**Background**

Small job shops buy in their cut sheet and wait days for it. Our dealers ask for an open gantry fiber laser cutter with shuttle pallets, for sheets of 3000 x 1500 mm, on which one sheet is loaded while another is cut. We expect to build 200 a year. We have machining, welding, sheet-metal, coating and assembly shops, and regular suppliers of castings, extrusions, forgings, mouldings, heat treatment, electronics and motion parts.

**Goals**

- Head travel of 3050 x 1530 mm at 1000 mm/s on both axes, and 300 mm of height travel at 500 mm/s.
- Positioning within 0.1 mm over the whole reach.
- 800 kg on each pallet.
- Pallets exchanged within 20 s.
- Sheets loaded no higher than 1 m over the floor.
- One person removes scrap at floor level, without lifting it out.
- Factory cost of about €38,000, with laser source and cutting head.

**Constraints**

- Floor space of 10 x 5 m for everything, controls included, with everything shut.
- No more than 6 t in all.
- Three-phase supply of 380 V; 12 kW in all.
- A bought 1.5 kW fiber source with a QBH plug. The head weighs 3.5 kg; owners may later fit one of 7 kg.
- The owner's fume fan draws 2000 m³/h through a 200 mm hose at the rear.
- Workshop air of 5 to 40 °C, with slag and metal dust.
- The machine has no enclosure and stands in a laser-controlled area that the owner provides. Any emergency stop, at the loading place or at the screen, must take away beam, motion and cutting gas.

# The design

**What the numbers ask for**

A full pallet weighs about 1150 kg, 350 of it the pallet itself (estimate). The gantry with its carriage comes to about 300 kg, also to be weighed. At 1 m/s it must stop between limit switch and buffer. I allow 40 mm, so the braking is 1²/(2 x 0.04) = 12.5 m/s². That sizes the drives.

**Getting two pallets past each other**

The pallets change places in line, over 4500 mm. They could share one track level with a lift at the station, but the lift needs its own drive and guides, and at 70 mm/s it adds 3 s up and 3 s down. I use two fixed levels 210 mm apart, the upper tracks outboard of the lower. The upper pallet's tubes clear the lower slat tips by 80 mm. The price is Z stroke: 210 of the 300 mm goes into the step. Slat tips lie at 630 and 840 mm, under the loading limit.

One 1.5 kW worm gearmotor turns a cross shaft with two 12B chains. The upper runs tow one pallet and the lower runs the other, so one motor does both. Accelerating 2300 kg at 0.44 m/s² takes 1.0 kN, and rolling at 2% another 0.45 kN; the drive gives 2.7 kN. At its 4 kN peak each chain pulls 2 kN.

A swap takes 10 s to the slow-down switch, 1 s of braking and 3.5 s for the last 70 mm at 20 mm/s. With the lock pins it is about 15 s. Light curtains round the station must stop the shuttle before 1150 kg reach a loader, and only a reset button outside them may free it, as they do not see anyone already inside. At 1.6 m/s he walks 1.6 m in 1 s of braking, but the floor space leaves 10 - 8.94 = 1.06 m in front; so they must brake it at the 4 kN peak, in 2300 x 0.44/4000 = 0.25 s, and their distance with reaction time is to be tested.

Chains alone leave a pallet loose. Two air cylinders therefore push 15.97 mm pins into 16 mm slots, milled in line after the pallet is welded. The tapered noses find a slot up to 5.5 mm off.

**A bed that stays true**

Cast iron would damp well. But the four long members, in 250 x 150 mm section with 20 mm walls, would weigh about 2.0 t, against 0.9 t in 8 mm steel tube. That would take the machine from 5.3 to about 6.4 t, past the limit of 6 t. The bed is welded from sawn S235 tube and stress-relieved, and only then are the rail seats milled, with a shoulder for rail and rack.

**Driving the gantry**

A ball screw for Y would be over 3 m long. At 32 mm diameter it whirls near 400 rpm, while 1 m/s on a 20 mm lead needs 3000. Rack and pinion has no such limit.

One motor would let the gantry yaw when the carriage stands at one end, so each side has its own. The worse side then stops about 170 kg: 170 x 12.5 = 2.1 kN. A 7.2 N m servo through 5:1 on a 31.8 mm pinion radius gives 7.2 x 5/0.0318 = 1.1 kN rated, and about three times that at peak. Motor speed allows 1.3 m/s.

The carriage weighs about 55 kg and needs 0.69 kN; its 4.8 N m servo gives 0.72 kN after losses. Size 30 rails carry the gantry, size 25 the carriage. From 5 to 40 °C the aluminium beam grows 2000 x 11 x 10⁻⁶ x 35 = 0.77 mm more than the steel bed, and both end seats are stiff, so it pushes the Y blocks sideways. That load must be worked out before release; if the blocks can't bear it, one end seat must be made to flex sideways.

**The beam**

A welded steel box would need welding, relieving and machining for every seat. An aluminium 6063 extrusion brings its ears, webs and rail seats in the section, and only the seats are milled, in one set-up. If the die costs €15,000, that is €75 a beam in the first year. It is the only shape die in the machine.

Counting the four outer walls alone, I is about 6 x 10⁷ mm⁴. The carriage then bends a 2 m span by 540 x 2000³/(48 x 69,000 x 6 x 10⁷) = 0.02 mm.

The beam is squared within its screw clearance and tightened. Then ear and seat crown are drilled and reamed together for the dowels.

**Z and the head**

A 16 x 10 ball screw with a 400 W braked servo runs at 3000 rpm for 500 mm/s and gives about 715 N. A 7 kg head and some 5 kg of slide weigh 120 N. The nozzle goes from 621 to 921 mm over the floor: 9 mm below the lower slat tips and 81 mm above the upper ones. From 500 mm/s it stops within 0.5²/(2 x 12.5) = 10 mm, so the screw runs on for 10 mm past each end before it meets a buffer. With the buffers 300 mm apart, the usable stroke would be 20 mm short.

**Fume and scrap under the slats**

Spread over four zones of 0.915 x 1.88 m, 2000 m³/h draws at only 0.08 m/s. With one zone open it is 0.32 m/s. So a closed duct runs down the middle of the bed, with four slide gates on air cylinders. A bare steel gable over it takes the spent beam and lifts off when worn.

Hoppers on both sides drop scrap into four drawers on castors, which roll out on the left.

**Shaping pieces for 200 a year**

Stamping dies would not pay here. Covers are 2 mm sheet, laser-cut and folded; the carriage's are aluminium to save moving mass. Long panels have one round hole or row that locates them and slots for the other panel screws, because laser-cut sheet and jig-drilled tube do not agree over 2 to 3 m. Carriage and Z plates are milled 6061. Rails, racks, reducers, head and source are bought.

**Leads, water and gas**

The cabinet stands free. Leads and fiber cross the floor in a walk-over duct, climb behind the bed and follow three cable chains. Their centreline radii are 187.5, 131.5 and 170 mm. Gases enter behind the bed and never pass through the cabinet. All servos are wound for 380 V, so no transformer is needed.

Either stop button works a safety relay. At once it opens the source's interlock, shuts the gas valves, vents the air cylinders through a dump valve in their manifold and has the controller brake all drives. Without torque the gantry would coast, so delayed contacts drop two contactors in series and remove drive torque only 0.5 s later. By then the servos have stopped the gantry, in 1/12.5 = 0.08 s, and the gearmotor the shuttle, in 0.25 s at its peak.

**Building and servicing it**

The bed comes first, with tracks, dampers, shuttle drive and upper pallet. The station follows with the lower pallet, then the chains. Gantry, carriage, Z and head go on next, and covers, leads and cabinet last. In service the slats and gables lift out, the duct is cleaned through its gate ports, and the carriage's right side and two caps come off. Bellows cover the rails of gantry and carriage, and a pump oils blocks, racks and nut.

**Check against the brief**

- Speeds: met by motor speed, 1000, 1000 and 500 mm/s.
- Travel: met, 3050 x 1530 mm in plan and 300 mm in height, with room to brake beyond each end. A sheet against the lower pallet's stops has a 10 mm strip along those two edges out of reach; this keeps the nozzle's cone off the stops.
- Positioning within 0.1 mm: to be tested, with correction for the shop's warmth. An aluminium beam on a steel bed grows 2000 x 11 x 10⁻⁶ x 10 = 0.22 mm more than the bed per 10 °C. Along Y the steel bed itself grows 3050 x 12 x 10⁻⁶ x 10 = 0.37 mm. So the controller corrects X and Y by two temperature sensors, on the beam's right cap and on the bed's last cross tube. Readings true to 1 °C leave 2000 x 23 x 10⁻⁶ = 0.05 mm along X and 3050 x 12 x 10⁻⁶ = 0.04 mm along Y; the rest is to be tested.
- 800 kg a pallet: about 1.4 kN a wheel when shared evenly; to be tested on the finished tracks.
- Exchange: about 15 s by calculation; to be timed.
- Loading height: met, 848 mm at the highest ball unit.
- Scrap: drawers roll out at floor level; the pull when full is to be tested.
- Cost: not costed; all pieces and work must be priced against the €38,000 before release. Fixed pallet levels, one shuttle motor, folded covers and a single die serve it.
- Floor: missed so far. The machine with its controls takes 8.94 x 4.14 m; chiller, compressor, gas bottles and the station's light curtains still need a place in the rest.
- Mass: the pieces as drawn come to about 5.3 t. To be weighed.
- Supply: 380 V is met, 12 kW isn't shown. Source 5, servos 4.4, shuttle 1.5 and 24 V supply 0.4 make 11.3 kW rated, and the machine's outlets feed chiller and fume fan too. With the shuttle at rest during cutting, 12 - 9.8 = 2.2 kW, less the servos' losses, is left for those two. Their ratings must be settled within that before release, and the whole measured with both running.
- Source and head: the QBH socket is met, and the Z drive has force for 7 kg.
- Fume: the 200 mm spigot is met; capture is to be tested. With the upper pallet inside, 250 mm stays open between zone walls and slat bearers.
- Heat, slag and dust: bellows, wipers and seals are fitted; to be tested.
- Emergency stop: both buttons cut beam and gas and vent the air cylinders at once, brake the drives, and take away their power after 0.5 s. Stopping time is to be tested.

Other trade-offs remain. Delivery fibers usually ask for a 200 mm moving bend; ours gets 125, and is ordered for 100 where it lies still. A broken fiber can start a fire, so all three chains must give it 200, which lifts the X chain by 2 x 75 = 150 mm. There it would meet the carriage's roof and gas valve, so these and the Z chain must rise too. Until they and their leads are laid out anew, the fiber's bend is missed. A beam and its two crowns stay a set once reamed. The upper pallet has no sheet stops, so the operator squares that sheet.

**What must change before release**

The light curtains with their reset button, the fiber's 200 mm bend and the places for chiller, compressor and gas bottles aren't in the model that follows yet; all of them hold up its release. So do the sideways load on the Y blocks, the cost, and the ratings of chiller and fume fan, until they are settled.

design.py (build123d, millimetres) builds the pieces and their assembly, and ends with product, the parts list, where each made piece names the folder of its shop programs. Part 1 of 7:

FILE: design.py
"""Open gantry fiber laser cutter, 3000 x 1500, with two shuttle pallets."""
import math
from contextlib import contextmanager
from functools import cache
from itertools import product as combinations

from build123d import *

# A pair of numbers is a span from one face to the other. Sizes across the machine are those of its right side.

SHEET = 2  # skirts and covers; the inner bend radius is one thickness
HEAVY_SHEET = 3
SEAM, LEAD_IN = 1, 0.5

# Loading station
STATION_X, STATION_Y, STATION_Z, STATION_CORNER = 970, (-3480, -3), (72, 600), 60
STATION_WALL, STATION_TUBE, STATION_RAIL_W, STATION_HEAD_W = 5, 100, 60, 150  # tube frame
STATION_OUT = STATION_X - SHEET
STATION_IN = STATION_OUT - STATION_RAIL_W
STATION_TOP = STATION_Z[1] - SHEET
STATION_FEET_Y = [-3320 + 1000 * k for k in range(4)]
STATION_FOOT_X, STATION_FOOT, STATION_FOOT_T, STATION_SHOE = 865, 160, 12, 120
STATION_JACK_X = -58  # from the middle of the foot
STATION_SILL_END = -130
STATION_SEAMS = (-3260, -1370)
STATION_BAND_Z, STATION_LEDGE = 510, 903
STATION_SCREWS_Y = (-3200, -2320, -1430, -1310, -300)
HOOD_Y, HOOD_TOP, HOOD_TIP = (-240, -5), 280, (1155, 190)

# Bed
BED_X, BED_Y, BED_TOP, BED_UNDER = 1200, (270, 5150), 880, 150
BED_TUBE_W, BED_TUBE_H, BED_WALL, CROSS_H, CROSS_WALL = 250, 150, 8, 200, 6  # tube frame
BED_OUT = BED_X - SHEET
BED_IN = BED_OUT - BED_TUBE_W
BED_SIDE_X = BED_OUT - BED_TUBE_W / 2
END_PLATE_T = 8
FRAME_Y, FRAME_TOP = (BED_Y[0] + END_PLATE_T, BED_Y[1] - END_PLATE_T), 795
CROSS_TOP = BED_UNDER + CROSS_H
ZONE = 915  # pitch of the four extraction zones
CROSS_Y = [380] + [1380 + ZONE * k for k in range(5)]
ZONE_Y = [y + ZONE / 2 for y in CROSS_Y[1:-1]]
ZONE_CLEAR = ZONE - BED_TUBE_H
BED_FEET_Y = [CROSS_Y[k] for k in (0, 1, 3, 5)]
LEG_X, LEG, FOOT_T, FOOT_X, FOOT_L = 1090, 180, 25, (-200, 100), 240
JACK_AT = (-165, 90)  # from the middle of the leg
LINER_T, LINER_TOP = 8, 775
BED_BAND_Z, BED_BAND_LEDGE = 672, 1168
TRAY_Y, TRAY_OUT, TRAY_Z = (300, 2000, 3700, 5400), 1350, (545, 635)
TRAY_SLOTS_Y = [650 + 1200 * k for k in range(4)]
POST_OUT, POST_DEEP = BED_X + SHEET, BED_Y[0] - SEAM
LEFT_POST_IN, LEFT_POST_Z, LEFT_POST_RETURN = 940, 55, 30
DESK_Z, DESK_STEPS = (180, 790), ((975, 640), (950, 705), (900, BED_TOP))
DESK_SLOPE = math.degrees(math.atan2(BED_TOP - DESK_Z[1], POST_DEEP))
BUTTON_X, BUTTON_ROWS = [944 + 62 * k for k in range(4)], (185, 100)
LUG_Y, LUG_Z = (232, FRAME_Y[0] - END_PLATE_T), (260, 720)
REAR_COVER_X, REAR_COVER_Y, REAR_COVER_Z = 900, (4950, 5330), (820, 895)
DUCT_Y, DUCT_HALF, DUCT_T = (CROSS_Y[1] + BED_TUBE_H / 2, CROSS_Y[-1] + BED_TUBE_H / 2), 125, 5  # the fume duct is the bed's spine
SPIGOT, SPIGOT_END, CROSS_Z = 200, 5420, BED_UNDER + CROSS_H / 2
ROOF_HALF, ROOF_Z, ROOF_SLOPE = 150, 470, 35
ZONE_WALL_X, ZONE_WALL_T, ZONE_WALL_Y, GABLES_Y = 695, 4, 400, (-485, 370)  # y from the middle of the zone
PORT, PORT_Y, GATE_LAP, GATE_T, GATE_STROKE = (160, 190), -260, 10, 4, 200  # each zone's way into the duct
GATE_Y = (PORT_Y - PORT[1] / 2 - GATE_LAP, PORT_Y + PORT[1] / 2 + GATE_LAP + 2 * GATE_T)
HOPPER_X, HOPPER_SIDE, HOPPER_ANGLE = (DUCT_HALF, BED_IN), 250, 45
DRAWER, DRAWER_CASTORS, DRAWER_PLAY, DRAWER_GRIP = (1560, 540, 70), (1240, 440), 5, -1165
RUNNER_X, RUNNER_H, RUNNER_T, RUNNER_FLARE = (-1150, 1150), 40, 6, (120, 25)
CYLINDER_W, CYLINDER_DEAD, CYLINDER_NOSE, CYLINDER_STROKE, CYLINDER_HOLES = 47, 45, 7, 50, 32.5  # ISO 21287, bore 32
CYLINDER_L, DAMPER_L, DAMPER_FEET, DAMPER_FOOT_T = CYLINDER_DEAD + CYLINDER_STROKE, CYLINDER_DEAD + GATE_STROKE, (66, 220), 5
ISLAND, ISLAND_X, VALVE_PITCH = (184, 90, 60), -320, 22
SENSOR_BOX, SENSOR_BOX_X, SENSOR_PITCH = (110, 36, 24), 640, 13
THERMOMETER_X, THERMOMETER_AT, THERMOMETER_LEAD = 820, (2060, 1100), (0, -14, 4)  # on the bed's last cross tube, and on the beam's right cap
HOSE_X, HOSE_Z, HOSE_HOLE, HOSE_RISE = -150, (215, 270), 24, 180  # the dampers' hoses pass the cross tubes and the hoppers here

# Pallets and shuttle
SHUTTLE = 4500
PALLET_W, PALLET_H, PALLET_WALL, BAY = 50, 100, 4, 1070
PALLET_L = 3 * BAY + 4 * PALLET_W
LOWER_X, LOWER_Y, LOWER_Z = 825, -3160, 600  # outer face, front face, top of the frame
UPPER_X, UPPER_Y, UPPER_Z = 840, LOWER_Y + SHUTTLE, 810
BAYS_Y = [PALLET_W + BAY / 2 + k * (BAY + PALLET_W) for k in range(3)]
BEARER_X, BEARER_T, BEARER_Z = (-720, -310, 310, 720), 5, (-90, -20)
SLAT_L, SLAT_T, SLAT_Z, SLAT_PITCH, SLATS, TOOTH_PITCH, TOOTH_H = 1540, 3, (-45, 30), 55, 19, 28, 24
WHEELS_Y = {"Lower": [265 + 960 * k for k in range(4)], "Upper": [40 + 1050 * k for k in range(4)]}
WHEEL_D, WHEEL_RIM, WHEEL_W, WHEEL_FLANGE, WHEEL_GAP, WHEEL_LIP = 70, 86, 40, 7, 3, 40  # 2 of play a side
WHEEL_CONE = 2.5  # the flange is coned, and so leads the wheel over the joint of the tracks
WHEEL_BEARING, WHEEL_GRIP, AXLE_L = (20, 47, 20.6), 0.03, 30  # bearing 3204 in a P7 seat
CLIP_GROOVE = (49.5, 1.85)  # DIN 472, 47
WHEEL_SEAT = AXLE_L - WHEEL_GAP - WHEEL_BEARING[2]
HANGER_W, HANGER_T = 80, 16
LOWER_TRACK_X, LOWER_TRACK_Z = (787, 817), (CROSS_TOP, 420)  # the tracks of bed and station are set to one gauge bar
UPPER_TRACK_X, UPPER_TRACK_Z = (868, STATION_IN), (510, 560)
TRACK_END, TRACK_PAD = 5080, 90
BALL_D, BALL_TOP, BALL_HOLES = 25.4, 38, 56
STATION_BALLS_X, STATION_BALL_Y, STATION_BALLS_Y = (-660, 0, 660), -3385, [-3050 + 923 * k for k in range(4)]
PALLET_BALLS_X, PALLET_BALLS_Y = (-685, 0, 685), [340 + 970 * k for k in range(4)]
SHEET_STOP, SHEET_STOPS_X, SHEET_STOPS_Y = (40, PALLET_W, 36), (-580, 580), (1450, 2290)  # as deep as the tube under it
CHAIN_X, CHAIN_PITCH, CHAIN_H, CHAIN_W, CHAIN_INNER, ROLLER_D, SPROCKET_TEETH = 870, 19.05, 16.1, 22.7, 11.7, 12.07, 15  # ISO 606 12B-1
CHAIN_RUN = 252  # pitches between the sprockets
SPROCKET_R = CHAIN_PITCH / 2 / math.sin(math.pi / SPROCKET_TEETH)
SEAT_X, SEAT_Y, SEAT_TOP = (700, 820), (4930, 5285), CROSS_TOP + 40  # shuttle drive
PILLOW_X, PILLOW_H, PILLOW_BOLTS, PILLOW_FOOT = 795, 42.9, 121, 17  # UCP206
SHAFT_D, SHAFT_X, SHAFT_Y, SHAFT_Z = 30, 880, 5190, SEAT_TOP + PILLOW_H
GEARBOX_X, SHELF_T, GEARBOX_BOLTS, WORM_OFFSET = 450, 8, (220, 135), 63
KEY, DRIVE_KEY_L, KEY_SUNK = (36, 8, 7), 100, 4  # DIN 6885 A
KEYS_X = (CHAIN_X - 12, 12 - CHAIN_X)
IDLER_Y, IDLER_W, TENSION_T, TENSION_SLOTS = SHAFT_Y - CHAIN_RUN * CHAIN_PITCH, 22, 20, (80, 150)
TENSION_Y, TENSION_LUG, TAKE_UP = (-40, 210), (225, 245), (-6, 40)  # from the idler's axis
CHAIN_GUIDE, CHAIN_GUIDE_Y, CHAIN_SAG = (10, 20), (IDLER_Y + 65, SHAFT_Y - 65), 0.5  # the rollers of both runs ride on flat bars
GUIDE_LUG, GUIDE_LUGS_Y = (40, 12), [740 + 830 * k for k in range(6)]
TOW_T, TOW_ROOT, TOW_TIP, TOW_TOP = 8, 3260, 3710, 590  # the arm's upright tip is the flag of the pallet's switches
TOW_PITCHES = 262  # from one tow link round the drive sprocket to the other
TOW_Y = SHAFT_Y - UPPER_Y - ((TOW_PITCHES - SPROCKET_TEETH / 2) * CHAIN_PITCH - SHUTTLE) / 2
TOW_L, TOW_Z, TOW_SPACER, KEEPER_T = 66, (-12, 27), (30, 16), 5  # block, spacer and keeper straddle the chain
TOW_SCREWS, TOW_SCREW_Z, TOW_ADJUST = 32, 17, 7
TOW_PLATE, TOW_PIN, TOW_PIN_L, CHAIN_BUSH = 1.8, 5.72, 9, 5.8  # outer link with extended pins
LOCK_Y, LOCK_Z, LOCK_X, LOCK_D, LOCK_TOP = 5000, 520, (736, 816), 16, 550
LOCK_SLOT = (22, LOCK_D)  # upright, so that the wheels alone set the height; a pallet's two are milled in line after welding
LOCK_PLAY, LOCK_NOSE, LOCK_STUD = 0.03, (11, 16), (8, 12, 6, 3)  # nose: taper and length; stud: thread, length, neck and relief
HOME_Y, SLOW_DOWN, REED_H = UPPER_Y + TOW_TIP, 300, 3
SWITCH_PLATE_T, SWITCH_SLOTS, SWITCH_ADJUST = 8, [(-26, -33), (-26, -65)], 7  # from the switch's tip
BUFFER_D, BUFFER_H, STOP_T = 40, 30, 20
FRONT_BUFFERS, REAR_BUFFER_X = ((800, 550), (838, 600)), 832

# Guides and drives. Rail: width, height, hole pitch, screw, counterbore depth. Block: height, gap, width, length, steel length, hole pitch, thread depth
RAIL = {30: (28, 26, 80, 8, 12), 25: (23, 22, 60, 6, 9), 15: (15, 15, 60, 4, 5.3)}
GUIDE = {30: (45, 6, 60, 97.4, 70, 40, 10), 25: (40, 5.5, 48, 84, 58, 35, 8), 15: (28, 4.3, 34, 61.4, 39.4, 26, 5)}
MODULE, PINION_TEETH, RACK_L, RACK_TEETH, RACK, RACK_HOLES = 2, 30, 1000, 150, 24, 125
RACK_PITCH = RACK_L / RACK_TEETH
HELIX = math.acos(math.pi * MODULE / RACK_PITCH)
PINION_R = PINION_TEETH * RACK_PITCH / 2 / math.pi
REDUCTION = 5
MOTOR_PLATE, MOTOR_PLATE_Z, MOTOR_PLATE_BOLTS, DRIVE_HOLE = (170, 100), (65, 80), (150, 60), 80  # heights over the rack's seat
REDUCER_TOP, REDUCER_PILOT, REDUCER_CIRCLE = 200, 80, 100
SERVO, SERVO_PILOT, SERVO_SHAFT, SERVO_CIRCLE, SERVO_FLANGE = 130, 110, 22, 145, 12
Y_MOTOR_L, X_MOTOR_L, Z_MOTOR_L = 170, 145, 140
ADJUSTER_Y = (54, 70)
SWITCH, SWITCH_L, SWITCH_HOLES, SWITCH_SEAT = 18, 44, (-39, -30), 14
SWITCH_GAP, SWITCH_LAP = 4, 16  # a switch passes its steel target at this gap, and laps the stop so far when the buffer is met
OVERTRAVEL, BRAKING = 45, 40  # X and Y: from the end of the reach to the buffer, and from the switch's trip point to the buffer
CAM_L = BRAKING - SWITCH_LAP + SWITCH / 2
SHOULDER_H = 3  # rails and racks are pushed against milled shoulders
PINION_HUB, PINION_GRIP, END_WASHER = (13.5, 62), 0.015, (9, 28, 3)
LEAD_HOLE, Y_LEADS, X_LEADS = 8, [(1037, y) for y in (1692, 2238)], [(x, 12) for x in (-56, 56)]  # ways for the switches' leads

# Gantry
Y_REACH = (-710, 2340)  # like that of X, it ends 10 short of the sheet stops
Y_RANGE = (Y_REACH[0] - OVERTRAVEL, Y_REACH[1] + OVERTRAVEL)
Y_SEAT_X, Y_SEAT_Y, Y_SEAT_Z = (970, 1070), (790, 4790), FRAME_TOP + 20
Y_RAIL_X, Y_RAIL_L, Y_RACK_X, Y_RACKS = 1000, 3800, 1062, 4
Y_BLOCKS, Y_DRIVE = (1740, 2210), 1768
BASE_X, BASE_Y = (930, 1165), (1664, 2265)
BASE_Z = (Y_SEAT_Z + GUIDE[30][0], Y_SEAT_Z + MOTOR_PLATE_Z[0])
Y_STOP_X, Y_STRIKERS, Y_SWITCH_X = 1112, (1700, 2230), 1080
STRIKER, STRIKER_X = (50, 30, 45), 1117
RIBS_X, RIB_T = (992, 1078), 15
BEAM_X, BEAM_Y, BEAM_Z = 1130, (1875, 2155), (1005, 1205)  # over the milled seats
BEAM_SEAT, BEAM_WALL, BEAM_DECK, BEAM_WEB, BEAM_CORE = 5, 8, 18, 5, 70  # section
EARS_Y, EAR_T, EAR_BOLTS_X, EAR_BOLTS_Y = (1851, 2181), 15, (960, 1035, 1110), (1864, 2168)
DOWEL, DOWEL_X = (8, 30), 1060  # reamed through ear and crown once the beam is square
DOWEL_SEAT = 7.98  # tight in the crown; the ear alone is then reamed to the pin's size
CROWN_X, CROWN_T, CAP_T = (935, BEAM_X), 20, 8
BELLOWS_X, BELLOWS_FOLD, BELLOWS_FRAME, BELLOWS_TAB = (936, 1166), 18, 6, 18
COVER_Z = (BED_TOP + 3, 1275)
RIGHT_COVER_X, RIGHT_COVER_Y, RIGHT_COVER_SILL, RIGHT_NOTCH = (900, 1360), (1620, 2270), 945, (1090, 1845, 2220)
LEFT_COVER_X, LEFT_COVER_Y, LEFT_STEP = (-POST_OUT, -905), (1660, 2280), (-1070, 1872, 1195)
PANEL_MARGIN, PANEL_SCREW = 30, 45
COVER_CLEAR = 945  # behind the beam the covers leave the carriage its overtravel
STANDOFFS = ((1930, 1070), (2170, 1060), (2060, 1225))
X_TRAY_X, X_TRAY_Y, X_TRAY_Z, X_BRACKETS = 898, (1620, 1873), (1197, 1265), (-695, -232, 232, 695)
TRAY_SLOT = ((-830, -730), (1806, 1859))  # for the left motor's leads
BRACKET_HALF, BRACKET_H = 22, X_TRAY_Z[0] - BEAM_Z[0] - EAR_T - 2
BRACKET_EDGE = [(-200, -20), (-60, -45), (-25, -BRACKET_H)]
CHAIN_DEEP, CHAIN_WALL, CHAIN_FOOT, CHAIN_TONGUE, LINK = 60, 1.8, 3, 30, 90  # cable chains
Y_CHAIN_X, Y_CHAIN_TOP, Y_CHAIN_TIP, Y_CHAIN_END, Y_HOOD = (1212, 1338), 985, 1170, 4300, (1570, 1860)
X_CHAIN_Y, X_CHAIN_TOP, X_CHAIN_TIP, X_CHAIN_END = (1660, 1800), 1525, -970, 490
Z_CHAIN_W, Z_CHAIN_Y, Z_CHAIN_TIP = 76, (1980, 2380), 2048

# Carriage and head; x counts from the middle of the carriage
CARRIAGE_X, X_TRAVEL = -510, 1530
X_END = X_TRAVEL / 2 + OVERTRAVEL
X_RANGE = (-X_END - CARRIAGE_X, X_END - CARRIAGE_X)
X_RAIL_L, X_RAIL_Y, X_RAIL_Z, X_RACK_Y, X_BLOCKS = 1840, 2075, 1065, 1902, 60
X_SHOULDERS_Y, X_SHOULDER_Z = (X_RACK_Y + MODULE - RACK, X_RAIL_Y + RAIL[25][0] / 2), X_RAIL_Z - RAIL[25][0] / 2
X_STOP_Y, X_STOP_Z, X_STOP_H, X_STRIKER, X_SWITCH_Y = 2012, 1223, 32, 40, 1981
CARRIAGE_HALF = 111
SADDLE_Z = (BEAM_Z[1] + GUIDE[25][0], BEAM_Z[1] + MOTOR_PLATE_Z[0])
BACK_Y, BACK_Z = (BEAM_Y[1] + GUIDE[25][0], BEAM_Y[1] + GUIDE[25][0] + 20), (1020, 1545)
SADDLE_Y = (BEAM_Y[0] + 2, BACK_Y[0])
GUSSET, GUSSET_T = 165, 15
X_BELLOWS_Y, X_BELLOWS_Z = (SADDLE_Y[0], 2207), (BACK_Z[0], SADDLE_Z[1])
Z_REACH, Z_BRAKING, NOZZLE_Y, NOZZLE_Z, FOCUS, FIBER_TOP = (-280, 20), 10, 2350, 901, 12, 500
Z_RANGE = (Z_REACH[0] - Z_BRAKING, Z_REACH[1] + Z_BRAKING)
Z_BASE_X, Z_BASE_Y, Z_BASE_Z, Z_CHANNEL = 68, (BACK_Y[1], BACK_Y[1] + 40), (990, BACK_Z[1]), (35, BACK_Y[1] + 10)
Z_RAIL_X, Z_RAIL_L, Z_BLOCKS = 50, 520, (410, 540)  # the blocks' heights over the nozzle
SCREW_Y, LEAD, NUT_Z, NUT_L, NUT_FLANGE, NUT_CIRCLE = Z_CHANNEL[1] + 25, 10, 460, 57, 10, 38
Z_BUFFER, JOURNAL_GRIP = 10, 0.01
THREAD_Z = (NOZZLE_Z + NUT_Z + Z_RANGE[0] - Z_BUFFER, NOZZLE_Z + NUT_Z + NUT_L + Z_RANGE[1] + Z_BUFFER)
SUPPORT_T, SUPPORT_BOLTS, SUPPORT_FOOT = (20, 25), 46, 31  # BF12 and BK12
Z_MOTOR_Z, Z_MOTOR, Z_PILOT, Z_CIRCLE = Z_BASE_Z[1] + 15, 60, 50, 70
SLIDE_X, SLIDE_Y, SLIDE_Z = 80, (Z_BASE_Y[1] + GUIDE[15][0], Z_BASE_Y[1] + GUIDE[15][0] + 12), (180, 580)
HEAD_PLATE, HEAD_BODY, HEAD_DEEP, HEAD_Z, HEAD_BOLTS, LENS_Z = (124, 22), 94, 148.7, (90, 370), (109, 120, 270), 150
HEAD_OUTLET_Z, FIBER_PLUG_D, FIBER_WATER_Z = 350, 30, (430, 458)  # cooling water leaves the head, and enters and leaves the fiber plug
Z_FLAG = (24, 60)  # steel target of the Z switch
HOUSING_Y, HOUSING_TOP, HOUSING_CHIN, HOUSING_SKIRT = (1590, 2490), 1650, 1335, 990
HOUSING_X = CARRIAGE_HALF + SHEET
VALVE_CAP, MOTOR_CAP = ((-74, 38), (1680, 1860), 1785), ((-40, 40), (2185, 2296), 1725)
CAP_FLANGE = 18  # the caps come off for the gas valve and the Z motor
HOUSING_LUGS_Y, HOUSING_LUG = (1625, 2120), (15, 30, 20)
DECK_Y, VALVE_Z = 1700, 1670
BOARD_PLUG = (37, 5)  # the terminals' mouths, from the board's middle and from its underside
BOARD, BOARD_HOLES, BOARD_T, BOARD_LIFT, BOARD_Z = (120, 80), (110, 70), 1.6, 10, 1370

# Screen
SCREEN_X, SCREEN_Y, PIPE_D, PIPE_WALL, ARM_Z, ELBOW_R, ELBOW_SOCKET = 1950, 4980, 60, 4, 110, 60, 45
SOCKET, SOCKET_Z, SOCKET_PLATE_T, SOCKET_BOLTS = 100, (30, 280), 12, (140, 70)
DESK_TRAY_Z, DESK_TRAY_X, DESK_TRAY_Y = 875, (-230, 170), (-50, 220)
POST_PLATE, POST_PLATE_T, STAND_T = ((-160, 140), (-40, 170)), 8, 6
POST_TOP, STOP_LEAD_Z = DESK_TRAY_Z - POST_PLATE_T, DESK_TRAY_Z - 22
MONITOR, MONITOR_TILT, STAND_Y, VESA, VESA_AT = (300, 520, 35), 18, 45, 100, 270

# Cabinet; its sizes count from its front corner next to the bed
CABINET_AT, CABINET_W, CABINET_D, CABINET_Z, CABINET_ROUND = (2100, 2710), 810, 1530, (93, 1535), 90
CASTOR_H, CASTOR_HOLES, PLINTH_W, PLINTH_T = 70, 56, 80, 20
CASTOR_D = 50
CASTOR_AXLE = CASTOR_D / 2 - CASTOR_H
DOOR_Y, DOOR_Z, DOOR_GAP, DOOR_SWING = (90, 1440), (160, 1345), 3, 187
EYES_X, EYES_Y = (160, 680), (145, 1365)
END_PANEL_X, END_PANEL_Z = (140, 660), (615, 1450)
FANS_X, FANS_Z, FAN, FAN_HOLES, FAN_PLATE = (317, 483), (993, 1303), 120, 105, (340, 215)
PLUG_PLATE_X, PLUG_PLATE_Z = (120, 720), (120, 385)
PLUGS = [(170 + 72 * k, long) for k, long in enumerate((65, 86, 86, 86, 86, 112, 112, 112))]  # connector sizes 10B, 16B and 24B
PLUG_Z, PLUG_W, PLUG_HOLES = 295, 35, {65: (32, 83), 86: (32, 103), 112: (32, 130)}  # panel cut-outs of EN 175301-801
GROMMETS, GROMMET_Z = [(200 + 82 * k, d) for k, d in enumerate((50, 50, 36, 36))], 175
WATER_HOSE, HEAD_HOSE, HEAD_PORT, GAS_HOSE = 16, 8, 6, 10
CHASSIS_X, CHASSIS_Z = 420, (520, 1400)
ENTRY_X, ENTRY_Y, ENTRY_R = (440, 720), (1290, 1430), 15  # cable entry
SOURCE, SOURCE_Y = (480, 900, 177), 690
# Devices on the chassis plate: width, height, depth, and where they sit
DEVICES = {"Servo drive": ((90, 170, 180), [(840 + 150 * k, 1150) for k in range(3)]), "Z drive": ((55, 170, 180), [(1290, 1150)]), "Inverter": ((110, 190, 160), [(660, 1150)]),
           "Controller": ((260, 200, 90), [(340, 1150)]), "Power supply": ((65, 125, 115), [(850, 760)]), "Safety relay": ((68, 100, 115), [(660, 760)]),
           "Contactor": ((55, 115, 130), [(450, 760), (540, 760)]), "Main breaker": ((75, 130, 70), [(320, 760)]), "Branch breakers": ((216, 85, 70), [(560, 935)]),
           "Outlet breakers": ((108, 85, 70), [(340, 935)])}
ISOLATOR_AT, ISOLATOR, ISOLATOR_HOLES = (620, 1300), 72, 92  # on the rear wall, toward the operator
FILTER, FILTER_Z, FILTER_RIM, MAT_T = (530, 260, 24), 320, 18, 12
SEAL_SQUEEZE, SEAL_FOOT = 0.5, 2

# The way of the leads from the cabinet to the chain tray. They lie as a flat bundle in two layers; u counts across it, v through it
LANE, FLOOR_Y, FLOOR_Z, RISER_X, RETURN_Y = 13, 5340, 12, 950, 1995
ENTRY_AT, FLOOR_CROSS_Y, FLOOR_SLANT_X = (620, 1360), 4490, 2170  # the slant passes under the screen's arm, clear of where the operator stands
FLOOR_RUN = [(CABINET_AT[0] + ENTRY_AT[0], CABINET_AT[1] + CABINET_D - 20), (CABINET_AT[0] + ENTRY_AT[0], FLOOR_CROSS_Y), (FLOOR_SLANT_X, FLOOR_CROSS_Y),
             (FLOOR_SLANT_X - FLOOR_Y + FLOOR_CROSS_Y, FLOOR_Y), (1090, FLOOR_Y)]
FLOOR_DUCT_U, FLOOR_DUCT_H, FLOOR_DUCT_RAMP = (-137, 73), 36, 40
RISER_SIDE, RISER_BACK, RISER_Z, RISER_FLANGE = 1112, 5410, (FLOOR_DUCT_H + 2, 620), 36
GAS_X, GAS_Z, GAS_BLOCK, GAS_PITCH = 1065, 700, (76, 40, 44), 24

# Central oiling
PUMP_X, PUMP_Z, PUMP, OIL_LINE, OIL_HOLE = -1090, 500, (130, 220, 120), 4, 10
DISTRIBUTOR, OIL_PITCH = (86, 16, 20), 10
Y_OIL_HOLES = [(Y_RAIL_X, Y_BLOCKS[0] + 68), (Y_RAIL_X + 12, Y_BLOCKS[1] - 68), (Y_RACK_X, 1870)]  # to the two blocks and the rack
X_OIL_HOLES, X_DRIP = [(0, X_RAIL_Y), (0, BACK_Y[0] - 12)], (62, X_RACK_Y)
Z_OIL_HOLES = [(-Z_RAIL_X, sum(Z_BLOCKS) / 2), (0, NUT_Z + NUT_FLANGE / 2), (Z_RAIL_X, sum(Z_BLOCKS) / 2)]

# Screws; those on gantry, carriage, pallets and shafts are set with medium threadlocker
PITCH = {3: 0.5, 4: 0.7, 5: 0.8, 6: 1, 8: 1.25, 10: 1.5, 12: 1.75, 14: 2, 16: 2, 24: 3}
CLEARANCE = {3: 3.4, 4: 4.5, 5: 5.5, 6: 6.6, 8: 9, 10: 11, 12: 13.5, 16: 17.5}
PANEL_SLOT = {5: 8.5, 6: 9.5}  # length of the slots in long panels, which the screws' heads cover
CAP_HEAD = {3: 5.5, 4: 7, 5: 8.5, 6: 10, 8: 13, 10: 16, 12: 18, 14: 21, 16: 24}
BUTTON_HEAD = {3: 5.7, 4: 7.6, 5: 9.5, 6: 10.5}
CLINCH, CLINCH_H, CLINCH_SHANK, CLINCH_GRIP = {4: (5.4, 7.9), 5: (6.4, 8.7)}, 2, 1.4, 0.04  # self-clinching nuts: hole and body
STUD_L = 12  # earth studs
WASHER, WIDE_WASHER = (8.4, 16, 1.6), (8.4, 24, 2)  # ISO 7089 and ISO 7093, M8
PILLOW_WASHER = (15, 28, 2.5)  # ISO 7089, M14
COUNTERBORE = {4: 8, 5: 10, 6: 11, 8: 14}
SCREW_KINDS = {"Cap": ("ISO4762", "blackened steel"), "Set": ("ISO4026", "blackened steel"), "Button": ("ISO7380", "zinc steel"),
               "Navy": ("ISO7380", "#1f2544 paint"), "White": ("ISO7380", "#ececec paint")}

X, Y, Z = Vector(1, 0, 0), Vector(0, 1, 0), Vector(0, 0, 1)
SIDES = (1, -1)
CUT = Mode.SUBTRACT


def both(half):
    return (-half, half)


def about(middle, size):
    return (middle - size / 2, middle + size / 2)


def mid(span):
    return (span[0] + span[1]) / 2


def size(span):
    return abs(span[1] - span[0])


def row(count, pitch, middle=0):
    return [middle + pitch * (k - (count - 1) / 2) for k in range(count)]


def corners(a, b, z=0):
    return [(u, v, z) for u in both(a / 2) for v in both(b / 2)]


def on_circle(d, z=0):
    return corners(d / math.sqrt(2), d / math.sqrt(2), z)


def rail_holes(rail, length):
    return row(int((length - 16) // RAIL[rail][2]) + 1, RAIL[rail][2])


def facing(at, z, x=None):
    """A place whose z axis points the given way."""
    return Location(Plane(at, x_dir=x or (Y if abs(z.X) > 0.9 else X), z_dir=z))


def sided(side, x, y, z):
    """A place on the right side, or the same turned half round on the left."""
    return Location((side * x, y, z), (0, 0, 0 if side > 0 else 180))


def point(place, at):
    return (place * Pos(at)).position


def way(place, direction):
    return point(place, direction) - place.position


# ---------------------------------------------------------------- layout: where each copy and each screw goes
PLACES, BODIES, SCREWED, WASHERS, CLINCHED, HOLES, TAPPED = {}, {}, {}, {}, {}, {}, {}


def place(piece, spots, body="frame"):
    names = []
    for spot in spots if isinstance(spots, list) else [spots]:
        PLACES.setdefault(piece, []).append(spot)
        names.append(f"{piece}-{len(PLACES[piece])}")
    BODIES.setdefault(body, []).extend(names)
    return names


def screws(joint, screw, points, out, pieces, body="frame", frame=Location(), sunk=False, thread=None, nut=0):
    """Screws whose heads bear at the points and look toward out. They pass through all the pieces but the last, which is tapped,
    or holds a clinch nut so far under the head."""
    d, length = thread or map(int, screw.split(" M")[1].split("x"))
    spots = [frame * facing(at, out) for at in points]
    SCREWED.setdefault(joint, []).extend(zip(place(screw, spots, body), spots))
    if nut:
        CLINCHED.setdefault(joint, []).extend(place(f"Clinch nut M{d}", [spot * Pos(0, 0, -nut) for spot in spots], body))
    for k, piece in enumerate(pieces):
        kind = ("clinch" if nut else "tapped") if k == len(pieces) - 1 else "sunk" if sunk and k == 0 else "clear"
        HOLES.setdefault(piece, []).extend((spot, d, length, kind) for spot in spots)


def washers(joint, body):
    """An M8 washer under each screw of the joint."""
    WASHERS[joint] = place("Washer", [spot * Pos(0, 0, -WASHER[2]) for _, spot in SCREWED[joint]], body)


def guide(axis, rail, length, seat, frame, blocks, fixed, moving, plate, screw, grip, sunk=False):
    """A profile rail screwed to its seat, and its blocks screwed to the plate that they carry."""
    place(f"{axis} rail", frame, fixed)
    rail_screw = {30: "Cap screw M8x30", 25: "Cap screw M6x25", 15: "Cap screw M4x20"}[rail]
    screws(f"{axis} rails", rail_screw, [(x, 0, RAIL[rail][1] - RAIL[rail][4]) for x in rail_holes(rail, length)], Z, [seat], fixed, frame)
    for x in blocks:
        place(f"{axis} block", frame * Pos(x, 0, 0), moving)
        screws(f"{axis} blocks {plate}", screw, corners(GUIDE[rail][5], GUIDE[rail][5], GUIDE[rail][0] + grip), Z, [plate, None], moving, frame * Pos(x, 0, 0), sunk)


def balls(joint, spots, pieces, body, screw="Button screw M5x10"):
    place("Ball cup", spots, body)
    place("Transfer ball", spots, body)
    for spot in spots:
        screws(joint, screw, [(x, 0, 2) for x in both(BALL_HOLES / 2)], Z, ["Ball cup", *pieces], body, spot)


def buffers(joint, points, out, piece, body="frame", kind="Buffer"):
    screws(joint, kind, points, out, [piece], body, thread=(8, 10))


def switch(joint, frame, piece, body, kind="Proximity switch"):
    """An inductive switch: its tip is at the frame's origin and points along x. A proximity switch senses ahead, a limit switch above its tip."""
    place(kind, frame, body)
    screws(joint, "Cap screw M3x20", [(x, 0, SWITCH_SEAT) for x in SWITCH_HOLES], Z, [piece], body, frame)


def board(joint, frame, piece, body):
    place("Interface board", frame * Pos(0, 0, BOARD_LIFT), body)
    place("Board spacer", [frame * Pos(at) for at in corners(*BOARD_HOLES)], body)
    screws(joint, "Cap screw M3x16", corners(*BOARD_HOLES, BOARD_LIFT + BOARD_T), Z, [piece], body, frame)


HOME = Location()

# Bed weldment
place("Bed sill", [sided(s, BED_SIDE_X, mid(FRAME_Y), BED_UNDER + BED_TUBE_H / 2) for s in SIDES])
place("Bed girder", [sided(s, BED_SIDE_X, mid(FRAME_Y), FRAME_TOP - BED_TUBE_H / 2) for s in SIDES])
place("Bed post", [Pos(s * BED_SIDE_X, y, BED_UNDER + BED_TUBE_H) for s in SIDES for y in CROSS_Y])
place("Bed cross tube", [Pos(0, y, CROSS_Z) for y in CROSS_Y[:2]])
place("Bed half tube", [sided(s, 0, y, CROSS_Z) for y in CROSS_Y[2:] for s in SIDES])
place("Bed leg", [Pos(s * LEG_X, y, FOOT_T) for s in SIDES for y in BED_FEET_Y])
place("Bed foot", [sided(s, LEG_X, y, 0) for s in SIDES for y in BED_FEET_Y])
for foot in PLACES["Bed foot"]:
    screws("bed jacks", "Bed jack", [(*JACK_AT, 50)], Z, ["Bed foot"], frame=foot, thread=(24, 50))
    place("Bed jack nut", foot * Pos(*JACK_AT, FOOT_T))
place("Bed liner", [Pos(s * (BED_IN - LINER_T / 2), 0, 0) for s in SIDES])
place("End plate", [sided(s, BED_SIDE_X, y, 0) for y in (FRAME_Y[0] - END_PLATE_T / 2, FRAME_Y[1] + END_PLATE_T / 2) for s in SIDES])
place("Post lug", [sided(s, BED_X, mid(LUG_Y), z) for s in SIDES for z in LUG_Z])
place("Rail seat", [sided(s, mid(Y_SEAT_X), y, FRAME_TOP) for s in SIDES for y in row(2, size(Y_SEAT_Y) / 2, mid(Y_SEAT_Y))])
place("Track pad", [sided(s, STATION_IN, y, mid(UPPER_TRACK_Z)) for s in SIDES for y in CROSS_Y])
place("Bed lower track", [Pos(s * mid(LOWER_TRACK_X), 0, mid(LOWER_TRACK_Z)) for s in SIDES])
place("Bed floor", Pos(0, 0, CROSS_TOP))
place("Hopper", [sided(s, mid(HOPPER_X), y, BED_UNDER) for s in SIDES for y in ZONE_Y])
place("Drawer runner", [Location((0, y + s * (DRAWER[1] / 2 + DRAWER_PLAY), BED_UNDER - RUNNER_H / 2), (90 - 90 * s, 0, 0)) for y in ZONE_Y for s in SIDES])
place("Drawer stop", [Pos(DRAWER[0] / 2, y, BED_UNDER - RUNNER_H) for y in ZONE_Y])
place("Drive seat", [Location((s * mid(SEAT_X), 0, (CROSS_TOP + SEAT_TOP) / 2), (0, 90 - 90 * s, 0)) for s in SIDES])
place("Gearbox shelf", Pos(GEARBOX_X, SHAFT_Y, CROSS_TOP))
place("Lock block", [sided(s, LOCK_X[0], LOCK_Y, LOCK_Z) for s in SIDES])
REAR_STOP_Y = UPPER_Y + TOW_TIP + BUFFER_H
place("Rear stop", [sided(s, REAR_BUFFER_X, REAR_STOP_Y + STOP_T / 2, LOCK_Z) for s in SIDES])
Y_STOPS = ((Y_STRIKERS[0] + Y_RANGE[0] - BUFFER_H, 1), (Y_STRIKERS[1] + Y_RANGE[1] + BUFFER_H, -1))
place("Y stop", [sided(s, Y_STOP_X, y - look * STOP_T / 2, FRAME_TOP) for y, look in Y_STOPS for s in SIDES])
place("Y cam", [Pos(Y_SWITCH_X + 1, y + look * CAM_L / 2, FRAME_TOP) for y, look in Y_STOPS])
for y, look in Y_STOPS:
    buffers("Y buffers", [(s * Y_STOP_X, y, FRAME_TOP + 38) for s in SIDES], Y * look, "Y stop")
buffers("rear buffers", [(s * REAR_BUFFER_X, REAR_STOP_Y, LOCK_Z) for s in SIDES], -Y, "Rear stop")

# Loading station
STATION_SIDE_X, STATION_FRONT = STATION_OUT - STATION_RAIL_W / 2, STATION_Y[0] + SHEET
STATION_SILL_Z, STATION_RAIL_Z = STATION_Z[0] + STATION_TUBE / 2, STATION_TOP - STATION_TUBE / 2
place("Station foot", [sided(s, STATION_FOOT_X, y, 0) for s in SIDES for y in STATION_FEET_Y])
place("Station shoe", [sided(s, STATION_FOOT_X + STATION_FOOT / 2, y, (STATION_FOOT_T + STATION_Z[0]) / 2) for s in SIDES for y in STATION_FEET_Y])
for foot in PLACES["Station foot"]:
    screws("station jacks", "Station jack", [(STATION_JACK_X, 0, 30)], Z, ["Station foot"], frame=foot, thread=(12, 30))
    place("Station jack nut", foot * Pos(STATION_JACK_X, 0, STATION_FOOT_T))
place("Station sill", [Location((s * (STATION_OUT - STATION_TUBE / 2), 0, STATION_SILL_Z), (0, 90 - 90 * s, 0)) for s in SIDES])
place("Station front sill", Pos(0, STATION_FRONT + STATION_TUBE / 2, STATION_SILL_Z))
place("Station post", [Pos(s * STATION_SIDE_X, y, 0) for s in SIDES for y in STATION_FEET_Y])
place("Station cross tube", [Pos(0, y, CROSS_TOP - STATION_TUBE / 2) for y in STATION_FEET_Y])
place("Station right rail", Pos(STATION_SIDE_X, 0, STATION_RAIL_Z))
place("Station left rail", Pos(-STATION_SIDE_X, 0, STATION_RAIL_Z))
place("Station head tube", Pos(0, STATION_FRONT + STATION_HEAD_W / 2, STATION_RAIL_Z))
place("Station lower track", [Pos(s * mid(LOWER_TRACK_X), 0, mid(LOWER_TRACK_Z)) for s in SIDES])
place("Front stop", [sided(s, 0, LOWER_Y - BUFFER_H - STOP_T / 2, 0) for s in SIDES])
buffers("front buffers", [(s * x, LOWER_Y - BUFFER_H, z) for x, z in FRONT_BUFFERS for s in SIDES], Y, "Front stop")
TIE_X, TIE_W, TIE_T, TIE_PAD_T = 650, 100, 12, 15
place("Tie bar", [Pos(s * TIE_X, 0, CROSS_TOP + TIE_PAD_T) for s in SIDES])
for y in (STATION_FEET_Y[-1], CROSS_Y[0] - 20):
    place("Tie pad", [Pos(s * TIE_X, y, CROSS_TOP) for s in SIDES])
    screws("ties", "Cap screw M10x25", [(x, y, CROSS_TOP + TIE_PAD_T + TIE_T) for s in SIDES for x in row(2, 50, s * TIE_X)], Z, ["Tie bar", "Tie pad"])
place("Earth stud", [facing((TIE_X, y, CROSS_TOP - STATION_TUBE / 2), Y * look) for y, look in ((STATION_FEET_Y[-1] + STATION_TUBE / 2, 1), (CROSS_Y[0] - BED_TUBE_H / 2, -1))])
for name in ("Station front skirt", "Station front band", "Station deck", "Cable hood", "Hood rib"):
    place(name, HOME)
screws("station front", "Navy screw M5x10", [(x, STATION_Y[0], STATION_SILL_Z) for x in row(3, 800)], -Y, ["Station front skirt", "Station front sill"])
screws("station front", "White screw M5x12", [(x, STATION_Y[0] - SHEET, STATION_RAIL_Z) for x in row(3, 800)], -Y, ["Station front band", "Station front skirt", "Station head tube"])
balls("station balls", [Pos(x, STATION_BALL_Y, STATION_Z[1]) for x in STATION_BALLS_X], ["Station deck", "Station head tube"], "frame")
TRACK_SCREW_Z = UPPER_TRACK_Z[0] + 18
for s, hand in zip(SIDES, ("right", "left")):
    skirts, rail = [f"Station {hand} front skirt", f"Station {hand} rear skirt"], f"Station {hand} rail"
    for name in skirts:
        place(name, HOME)
    place("Station side band", Pos(s * (STATION_X + SHEET / 2), 0, 0))
    screws("station sides", "Navy screw M5x10", [(s * STATION_X, y, STATION_SILL_Z) for y in STATION_SCREWS_Y], X * s, [*skirts, "Station sill"])
    screws("station sides", "White screw M5x12", [(s * (STATION_X + SHEET), y, STATION_RAIL_Z) for y in STATION_SCREWS_Y], X * s, ["Station side band", *skirts, rail])
    balls("station balls", [Location((s * STATION_SIDE_X, y, STATION_Z[1]), (0, 0, 90)) for y in STATION_BALLS_Y], [*skirts, rail], "frame")
    for name in ("Station upper track", "Bed upper track"):
        place(name, Pos(s * mid(UPPER_TRACK_X), 0, mid(UPPER_TRACK_Z)))
    screws("bed tracks", "Cap screw M10x60", [(s * UPPER_TRACK_X[0], y, TRACK_SCREW_Z) for y in CROSS_Y], X * -s, ["Bed upper track", "Track pad"])
screws("hood", "Thumb screw", [(STATION_X + SHEET, y, HOOD_TOP + 20) for y in (HOOD_Y[0] + 20, HOOD_Y[1] - 20)], X, ["Cable hood", "Station right rear skirt"], thread=(5, 10), nut=2 * SHEET)

# Extraction and scrap
place("Duct floor", [Pos(0, y, 0) for y in row(len(ZONE_Y), ZONE, mid(DUCT_Y))])
place("Duct top", Pos(0, 0, CROSS_TOP))
place("Duct end", Pos(0, DUCT_Y[1], CROSS_Z))
place("Exhaust spigot", facing((0, DUCT_Y[1] + DUCT_T, CROSS_Z), Y))
CYLINDER_SCREWS = [(u, u, 0) for u in both(CYLINDER_HOLES / 2)]
DRAWER_WHEELS = []
for k, y in enumerate(ZONE_Y, 1):
    zone, drawer = Pos(0, y, CROSS_TOP), Pos(0, y, CASTOR_H)
    ram = zone * facing((0, GATE_Y[1] + GATE_STROKE + CYLINDER_NOSE + DAMPER_L, CYLINDER_W / 2), -Y)
    place("Zone wall", zone * Pos(0, ZONE_WALL_Y, 0))
    place("Duct cap", [Pos(0, y + gable, 0) for gable in GABLES_Y])
    place("Duct roof", Pos(0, y + ZONE_WALL_Y - ZONE / 2, 0))
    place("Damper cylinder", ram)
    place("Damper rod", ram * Pos(0, 0, GATE_STROKE), f"damper {k}")
    place("Damper gate", zone, f"damper {k}")
    screws("damper cylinders", "Cap screw M6x10", [(x, DAMPER_FOOT_T - CYLINDER_W / 2, DAMPER_L / 2 + z) for x, z, _ in corners(*DAMPER_FEET)], Y, ["Damper cylinder", "Duct top"], frame=ram)
    screws(f"gate {k}", "Cap screw M8x16", [(0, GATE_Y[1] - GATE_T, CYLINDER_W / 2)], -Y, ["Damper gate", None], f"damper {k}", zone)
    place("Scrap drawer", drawer, f"drawer {k}")
    place("Drawer handle", drawer, f"drawer {k}")
    for castor in [drawer * Pos(at) for at in corners(*DRAWER_CASTORS)]:
        DRAWER_WHEELS.append((f"drawer {k}", point(castor, Z * CASTOR_AXLE)))
        place("Drawer castor", castor, f"drawer {k}")
        place("Drawer wheel", castor, f"drawer wheel {len(DRAWER_WHEELS)}")
SENSORS = facing((SENSOR_BOX_X, DUCT_Y[1], CROSS_Z), Y, -X)
place("Sensor box", SENSORS)
screws("sensor box", "Cap screw M5x14", [(x, 0, 6) for x in both(SENSOR_BOX[0] / 2 + 8)], Z, ["Sensor box", "Bed half tube"], frame=SENSORS)
BED_THERMOMETER, BEAM_THERMOMETER = facing((THERMOMETER_X, DUCT_Y[1], CROSS_Z), Y, -X), facing((BEAM_X + CAP_T, *THERMOMETER_AT), X)
for thermometer, wall, body in ((BED_THERMOMETER, "Bed half tube", "frame"), (BEAM_THERMOMETER, "Beam cap", "gantry")):
    place("Temperature sensor", thermometer, body)
    screws("temperature sensors", "Button screw M4x10", [(0, 10, 3)], Z, ["Temperature sensor", wall], body, thermometer)
VALVE_ISLAND = facing((ISLAND_X, DUCT_Y[1], CROSS_Z), Y, -X)
place("Valve island", VALVE_ISLAND)
screws("valve island", "Cap screw M5x14", [(x, 0, 6) for x in both(ISLAND[0] / 2 + 8)], Z, ["Valve island", "Bed half tube"], frame=VALVE_ISLAND)
BED_EARTH = VALVE_ISLAND * Pos(200, 0, 0)
place("Earth stud", BED_EARTH)
place("Hose grommet", [facing((HOSE_X, y + look * BED_TUBE_H / 2, z), Y * -look) for y in CROSS_Y[2:] for look in SIDES for z in HOSE_Z])

# Shuttle drive
place("Cross shaft", Pos(0, SHAFT_Y, SHAFT_Z), "cross shaft")
place("Shaft key", [Pos(x, SHAFT_Y, SHAFT_Z + SHAFT_D / 2 - KEY_SUNK) for x in KEYS_X], "cross shaft")
place("Drive key", Pos(GEARBOX_X, SHAFT_Y, SHAFT_Z + SHAFT_D / 2 - KEY_SUNK), "cross shaft")
GEARBOX = Pos(GEARBOX_X, SHAFT_Y, SHAFT_Z)
GEARBOX_FOOT = CROSS_TOP + SHELF_T - SHAFT_Z
place("Gearmotor", GEARBOX)
place("Gearmotor hub", GEARBOX, "cross shaft")
screws("gearmotor", "Cap screw M8x20", corners(*GEARBOX_BOLTS, GEARBOX_FOOT + 12), Z, ["Gearmotor", "Gearbox shelf"], frame=GEARBOX)
TENSION_X = BED_IN - LINER_T - TENSION_T

for k, s in enumerate(SIDES, 1):
    pillow = Location((s * PILLOW_X, SHAFT_Y, SEAT_TOP), (0, 0, -90 * s))
    place("Pillow block housing", pillow)
    place("Pillow block outer ring", pillow)
    place("Pillow block inner ring", pillow, "cross shaft")
    place("Pillow washer", [pillow * Pos(x, 0, PILLOW_FOOT) for x in both(PILLOW_BOLTS / 2)])
    screws("pillow blocks", "Cap screw M14x45", [(x, 0, PILLOW_FOOT + PILLOW_WASHER[2]) for x in both(PILLOW_BOLTS / 2)], Z, ["Drive seat"], frame=pillow)
    place("Drive sprocket", facing((s * CHAIN_X, SHAFT_Y, SHAFT_Z), X * -s, Z), "cross shaft")
    screws("sprockets", "Set screw M6x16", [(s * KEYS_X[0], SHAFT_Y, SHAFT_Z + SHAFT_D / 2 - KEY_SUNK + KEY[2] + 16)], Z, ["Drive sprocket"], "cross shaft")
    idler = facing((s * CHAIN_X, IDLER_Y, SHAFT_Z), X * -s, Z)
    place("Idler sprocket", idler, f"idler {k}")
    place("Idler ring", idler)
    place("Idler sleeve", facing((s * TENSION_X, IDLER_Y, SHAFT_Z), X * -s))
    place("Tension plate", Pos(s * (TENSION_X + TENSION_T / 2), IDLER_Y, SHAFT_Z))
    screws(f"idler {k}", "Cap screw M16x80", [(0, 0, IDLER_W / 2)], Z, ["Tension plate"], frame=idler)
    place("Tension lug", Pos(s * (TENSION_X + TENSION_T / 2), IDLER_Y, SHAFT_Z))
    screws("chain tension", "Set screw M10x80", [(s * (TENSION_X + TENSION_T / 2), IDLER_Y + TENSION_Y[1] + 80, SHAFT_Z)], Y, ["Tension lug"])
    place("Wide washer", [facing((s * TENSION_X, IDLER_Y + y, SHAFT_Z), X * -s) for y in TENSION_SLOTS])
    screws("tension plates", "Cap screw M8x30", [(s * (TENSION_X - WIDE_WASHER[2]), IDLER_Y + y, SHAFT_Z) for y in TENSION_SLOTS], X * -s, ["Bed liner"])
    lock = sided(s, LOCK_X[0] - CYLINDER_L, LOCK_Y, LOCK_Z) * Rot(0, 90, 0)
    place("Cylinder body", lock)
    place("Cylinder rod", lock, f"lock {k}")
    place("Lock pin", lock * Pos(0, 0, CYLINDER_L + CYLINDER_NOSE), f"lock {k}")
    screws("lock cylinders", "Cap screw M5x110", CYLINDER_SCREWS, -Z, ["Lock block"], frame=lock)
    place("Roller chain", Pos(s * CHAIN_X, 0, SHAFT_Z))
    guides_z = [SHAFT_Z + z - ROLLER_D / 2 - CHAIN_SAG - CHAIN_GUIDE[1] for z in both(SPROCKET_R)]
    place("Chain guide", [Pos(s * CHAIN_X, 0, z) for z in guides_z])
    place("Guide lug", [sided(s, CHAIN_X, y, z) for y in GUIDE_LUGS_Y for z in guides_z])

# Pallets
WHEELS = []
for level, half, front, top, hanger_x, track_z, run in (("Lower", LOWER_X, LOWER_Y, LOWER_Z, LOWER_X - PALLET_W, LOWER_TRACK_Z[1], -1),
                                                        ("Upper", UPPER_X, UPPER_Y, UPPER_Z, UPPER_X + HANGER_T, UPPER_TRACK_Z[1], 1)):
    body, axle_z = f"{level.lower()} pallet", track_z + WHEEL_D / 2
    place(f"{level} side tube", [Pos(s * (half - PALLET_W / 2), front, top - PALLET_H / 2) for s in SIDES], body)
    place(f"{level} end tube", [Pos(0, front + PALLET_W / 2 + k * (BAY + PALLET_W), top - PALLET_H / 2) for k in (0, 3)], body)
    place(f"{level} cross tube", [Pos(0, front + PALLET_W / 2 + k * (BAY + PALLET_W), top - PALLET_H / 2) for k in (1, 2)], body)
    place("Slat bearer", [Pos(x, front + y, top) for y in BAYS_Y for x in BEARER_X], body)
    place("Slat", [Pos(0, y, top) for bay in BAYS_Y for y in row(SLATS, SLAT_PITCH, front + bay)], body)
    for s in SIDES:
        place(f"{level} tow arm", Pos(s * (half + TOW_T / 2), front, 0), body)
        tow, outside = sided(s, CHAIN_X, front + TOW_Y, SHAFT_Z + run * SPROCKET_R), TOW_SPACER[0] / 2 + KEEPER_T
        for name in (f"{level} tow block", "Tow spacer", "Tow keeper"):
            place(name, tow, body)
        place("Tow link", tow, body)
        screws(f"{level} tow blocks", f"Cap screw M8x{CHAIN_X + outside - half:.0f}", [(outside + WASHER[2], y, TOW_SCREW_Z) for y in both(TOW_SCREWS / 2)], X, ["Tow spacer", f"{level} tow arm"], body, tow)
        for y in WHEELS_Y[level]:
            place(f"{level} hanger", Pos(s * (hanger_x - HANGER_T / 2), front + y, axle_z), body)
            hub = facing((s * (hanger_x + WHEEL_GAP), front + y, axle_z), X * s)
            WHEELS.append((body, hub.position, s))
            for name in ("Pallet wheel", "Wheel bearing outer", "Wheel circlip"):
                place(name, hub, f"wheel {len(WHEELS)}")
            for name in ("Wheel bearing inner", "Wheel spacer"):
                place(name, hub, body)
            screws(f"{level} axles", "Wheel axle", [(0, 0, -WHEEL_GAP)], Z, [f"{level} hanger"], body, hub, thread=(16, HANGER_T))
    washers(f"{level} tow blocks", body)
place("Sheet stop", [Pos(x, LOWER_Y + PALLET_L - PALLET_W / 2, LOWER_Z) for x in SHEET_STOPS_X], "lower pallet")
place("Sheet stop", [Location((LOWER_X - PALLET_W / 2, LOWER_Y + y, LOWER_Z), (0, 0, 90)) for y in SHEET_STOPS_Y], "lower pallet")
balls("pallet balls", [Pos(x, UPPER_Y + PALLET_W / 2, UPPER_Z) for x in PALLET_BALLS_X], ["Upper end tube"], "upper pallet", "Button screw M4x8")
balls("pallet balls", [Location((s * (UPPER_X - PALLET_W / 2), UPPER_Y + y, UPPER_Z), (0, 0, 90)) for s in SIDES for y in PALLET_BALLS_Y], ["Upper side tube"], "upper pallet", "Button screw M4x8")

# Gantry
for s in SIDES:
    guide("Y", 30, Y_RAIL_L, "Rail seat", Location((s * Y_RAIL_X, mid(Y_SEAT_Y), Y_SEAT_Z), (0, 0, 90)), [y - mid(Y_SEAT_Y) for y in Y_BLOCKS], "frame", "gantry", "Seat base", "Cap screw M8x30", size(BASE_Z) + WASHER[2])
    place("Seat base", Location((s * Y_RAIL_X, 0, mid(BASE_Z)), (0, 90 - 90 * s, 0)), "gantry")
    place("Seat rib", [Pos(s * x, mid(EARS_Y), BASE_Z[1]) for x in RIBS_X], "gantry")
    over_ribs = [(s * x, y) for x in RIBS_X for y in row(3, 100, mid(EARS_Y))]
    screws(f"seat {s}", "Cap screw M8x35", [(*at, BASE_Z[0]) for at in over_ribs], -Z, ["Seat base", "Seat rib"], "gantry")
    screws(f"seat {s}", "Cap screw M8x25", [(*at, BEAM_Z[0] - CROWN_T / 2) for at in over_ribs], Z, ["Seat crown", "Seat rib"], "gantry", sunk=True)
    place("Seat crown", sided(s, mid(CROWN_X), mid(EARS_Y), BEAM_Z[0] - CROWN_T), "gantry")
    for striker in [Pos(s * STRIKER_X, y + look * STRIKER[1] / 2, BASE_Z[0]) for y, look in zip(Y_STRIKERS, SIDES)]:
        place("Y striker", striker, "gantry")
        screws(f"seat {s}", "Cap screw M10x60", [(x, 0, -STRIKER[2]) for x in both(14)], -Z, ["Y striker", "Seat base"], "gantry", striker)
    screws("beam", "Cap screw M10x35", [(s * x, y, BEAM_Z[0] + EAR_T) for x in EAR_BOLTS_X for y in EAR_BOLTS_Y], Z, ["Beam", "Seat crown"], "gantry")
    place("Dowel pin", [Pos(s * DOWEL_X, y, BEAM_Z[0] + EAR_T - DOWEL[1]) for y in EAR_BOLTS_Y], "gantry")
    place("Beam cap", Pos(s * (BEAM_X + CAP_T / 2), 0, 0), "gantry")
    screws("beam caps", "Cap screw M6x20", [(s * (BEAM_X + CAP_T), y, z) for y, z in ((1895, 1193), (X_RAIL_Y, 1193), (2143, X_RAIL_Z))], X * s, ["Beam cap", "Beam"], "gantry")
    place("Gantry apron", Pos(s * (BASE_X[0] - SHEET / 2), 0, 0), "gantry")
    screws("aprons", "White screw M6x12", [(s * (BASE_X[0] - SHEET), y, mid(BASE_Z)) for y in row(2, 400, mid(BASE_Y))], X * -s, ["Gantry apron", "Seat base"], "gantry")
    stop_x = X_END + X_STRIKER + BUFFER_H
    place("X stop", Pos(s * (stop_x + 8), X_STOP_Y, BEAM_Z[1]), "gantry")
    screws("X stops", "Cap screw M6x45", [(s * (stop_x + 8), y, BEAM_Z[1] + X_STOP_H) for y in row(2, 24, X_STOP_Y)], Z, ["X stop", "Beam"], "gantry")
    buffers("X buffers", [(s * stop_x, X_STOP_Y, X_STOP_Z)], X * -s, "X stop", "gantry", "X buffer")
    cam = Pos(s * (stop_x - CAM_L / 2), X_SWITCH_Y + 1, BEAM_Z[1])
    place("X cam", cam, "gantry")
    screws("X stops", "Cap screw M4x20", [(x, 0, 12) for x in both(8)], Z, ["X cam", "Beam"], "gantry", cam, True)
washers("Y blocks Seat base", "gantry")
place("Beam", HOME, "gantry")
for y, look in zip(Y_STRIKERS, SIDES):
    switch("Y switches", facing((Y_SWITCH_X, y - look * (BUFFER_H + SWITCH_LAP), BASE_Z[0]), -Z, Y * -look), "Seat base", "gantry", "Limit switch")

# Carriage
CARRIAGE = Pos(CARRIAGE_X, 0, 0)
for name in ("Saddle", "Carriage plate", "Z base", "Valve deck", "Housing roof", "Housing door"):
    place(name, CARRIAGE, "carriage")
guide("X", 25, X_RAIL_L, "Beam", Pos(0, X_RAIL_Y, BEAM_Z[1]), row(2, 2 * X_BLOCKS, CARRIAGE_X), "gantry", "carriage", "Saddle", "Cap screw M6x25", 18, True)
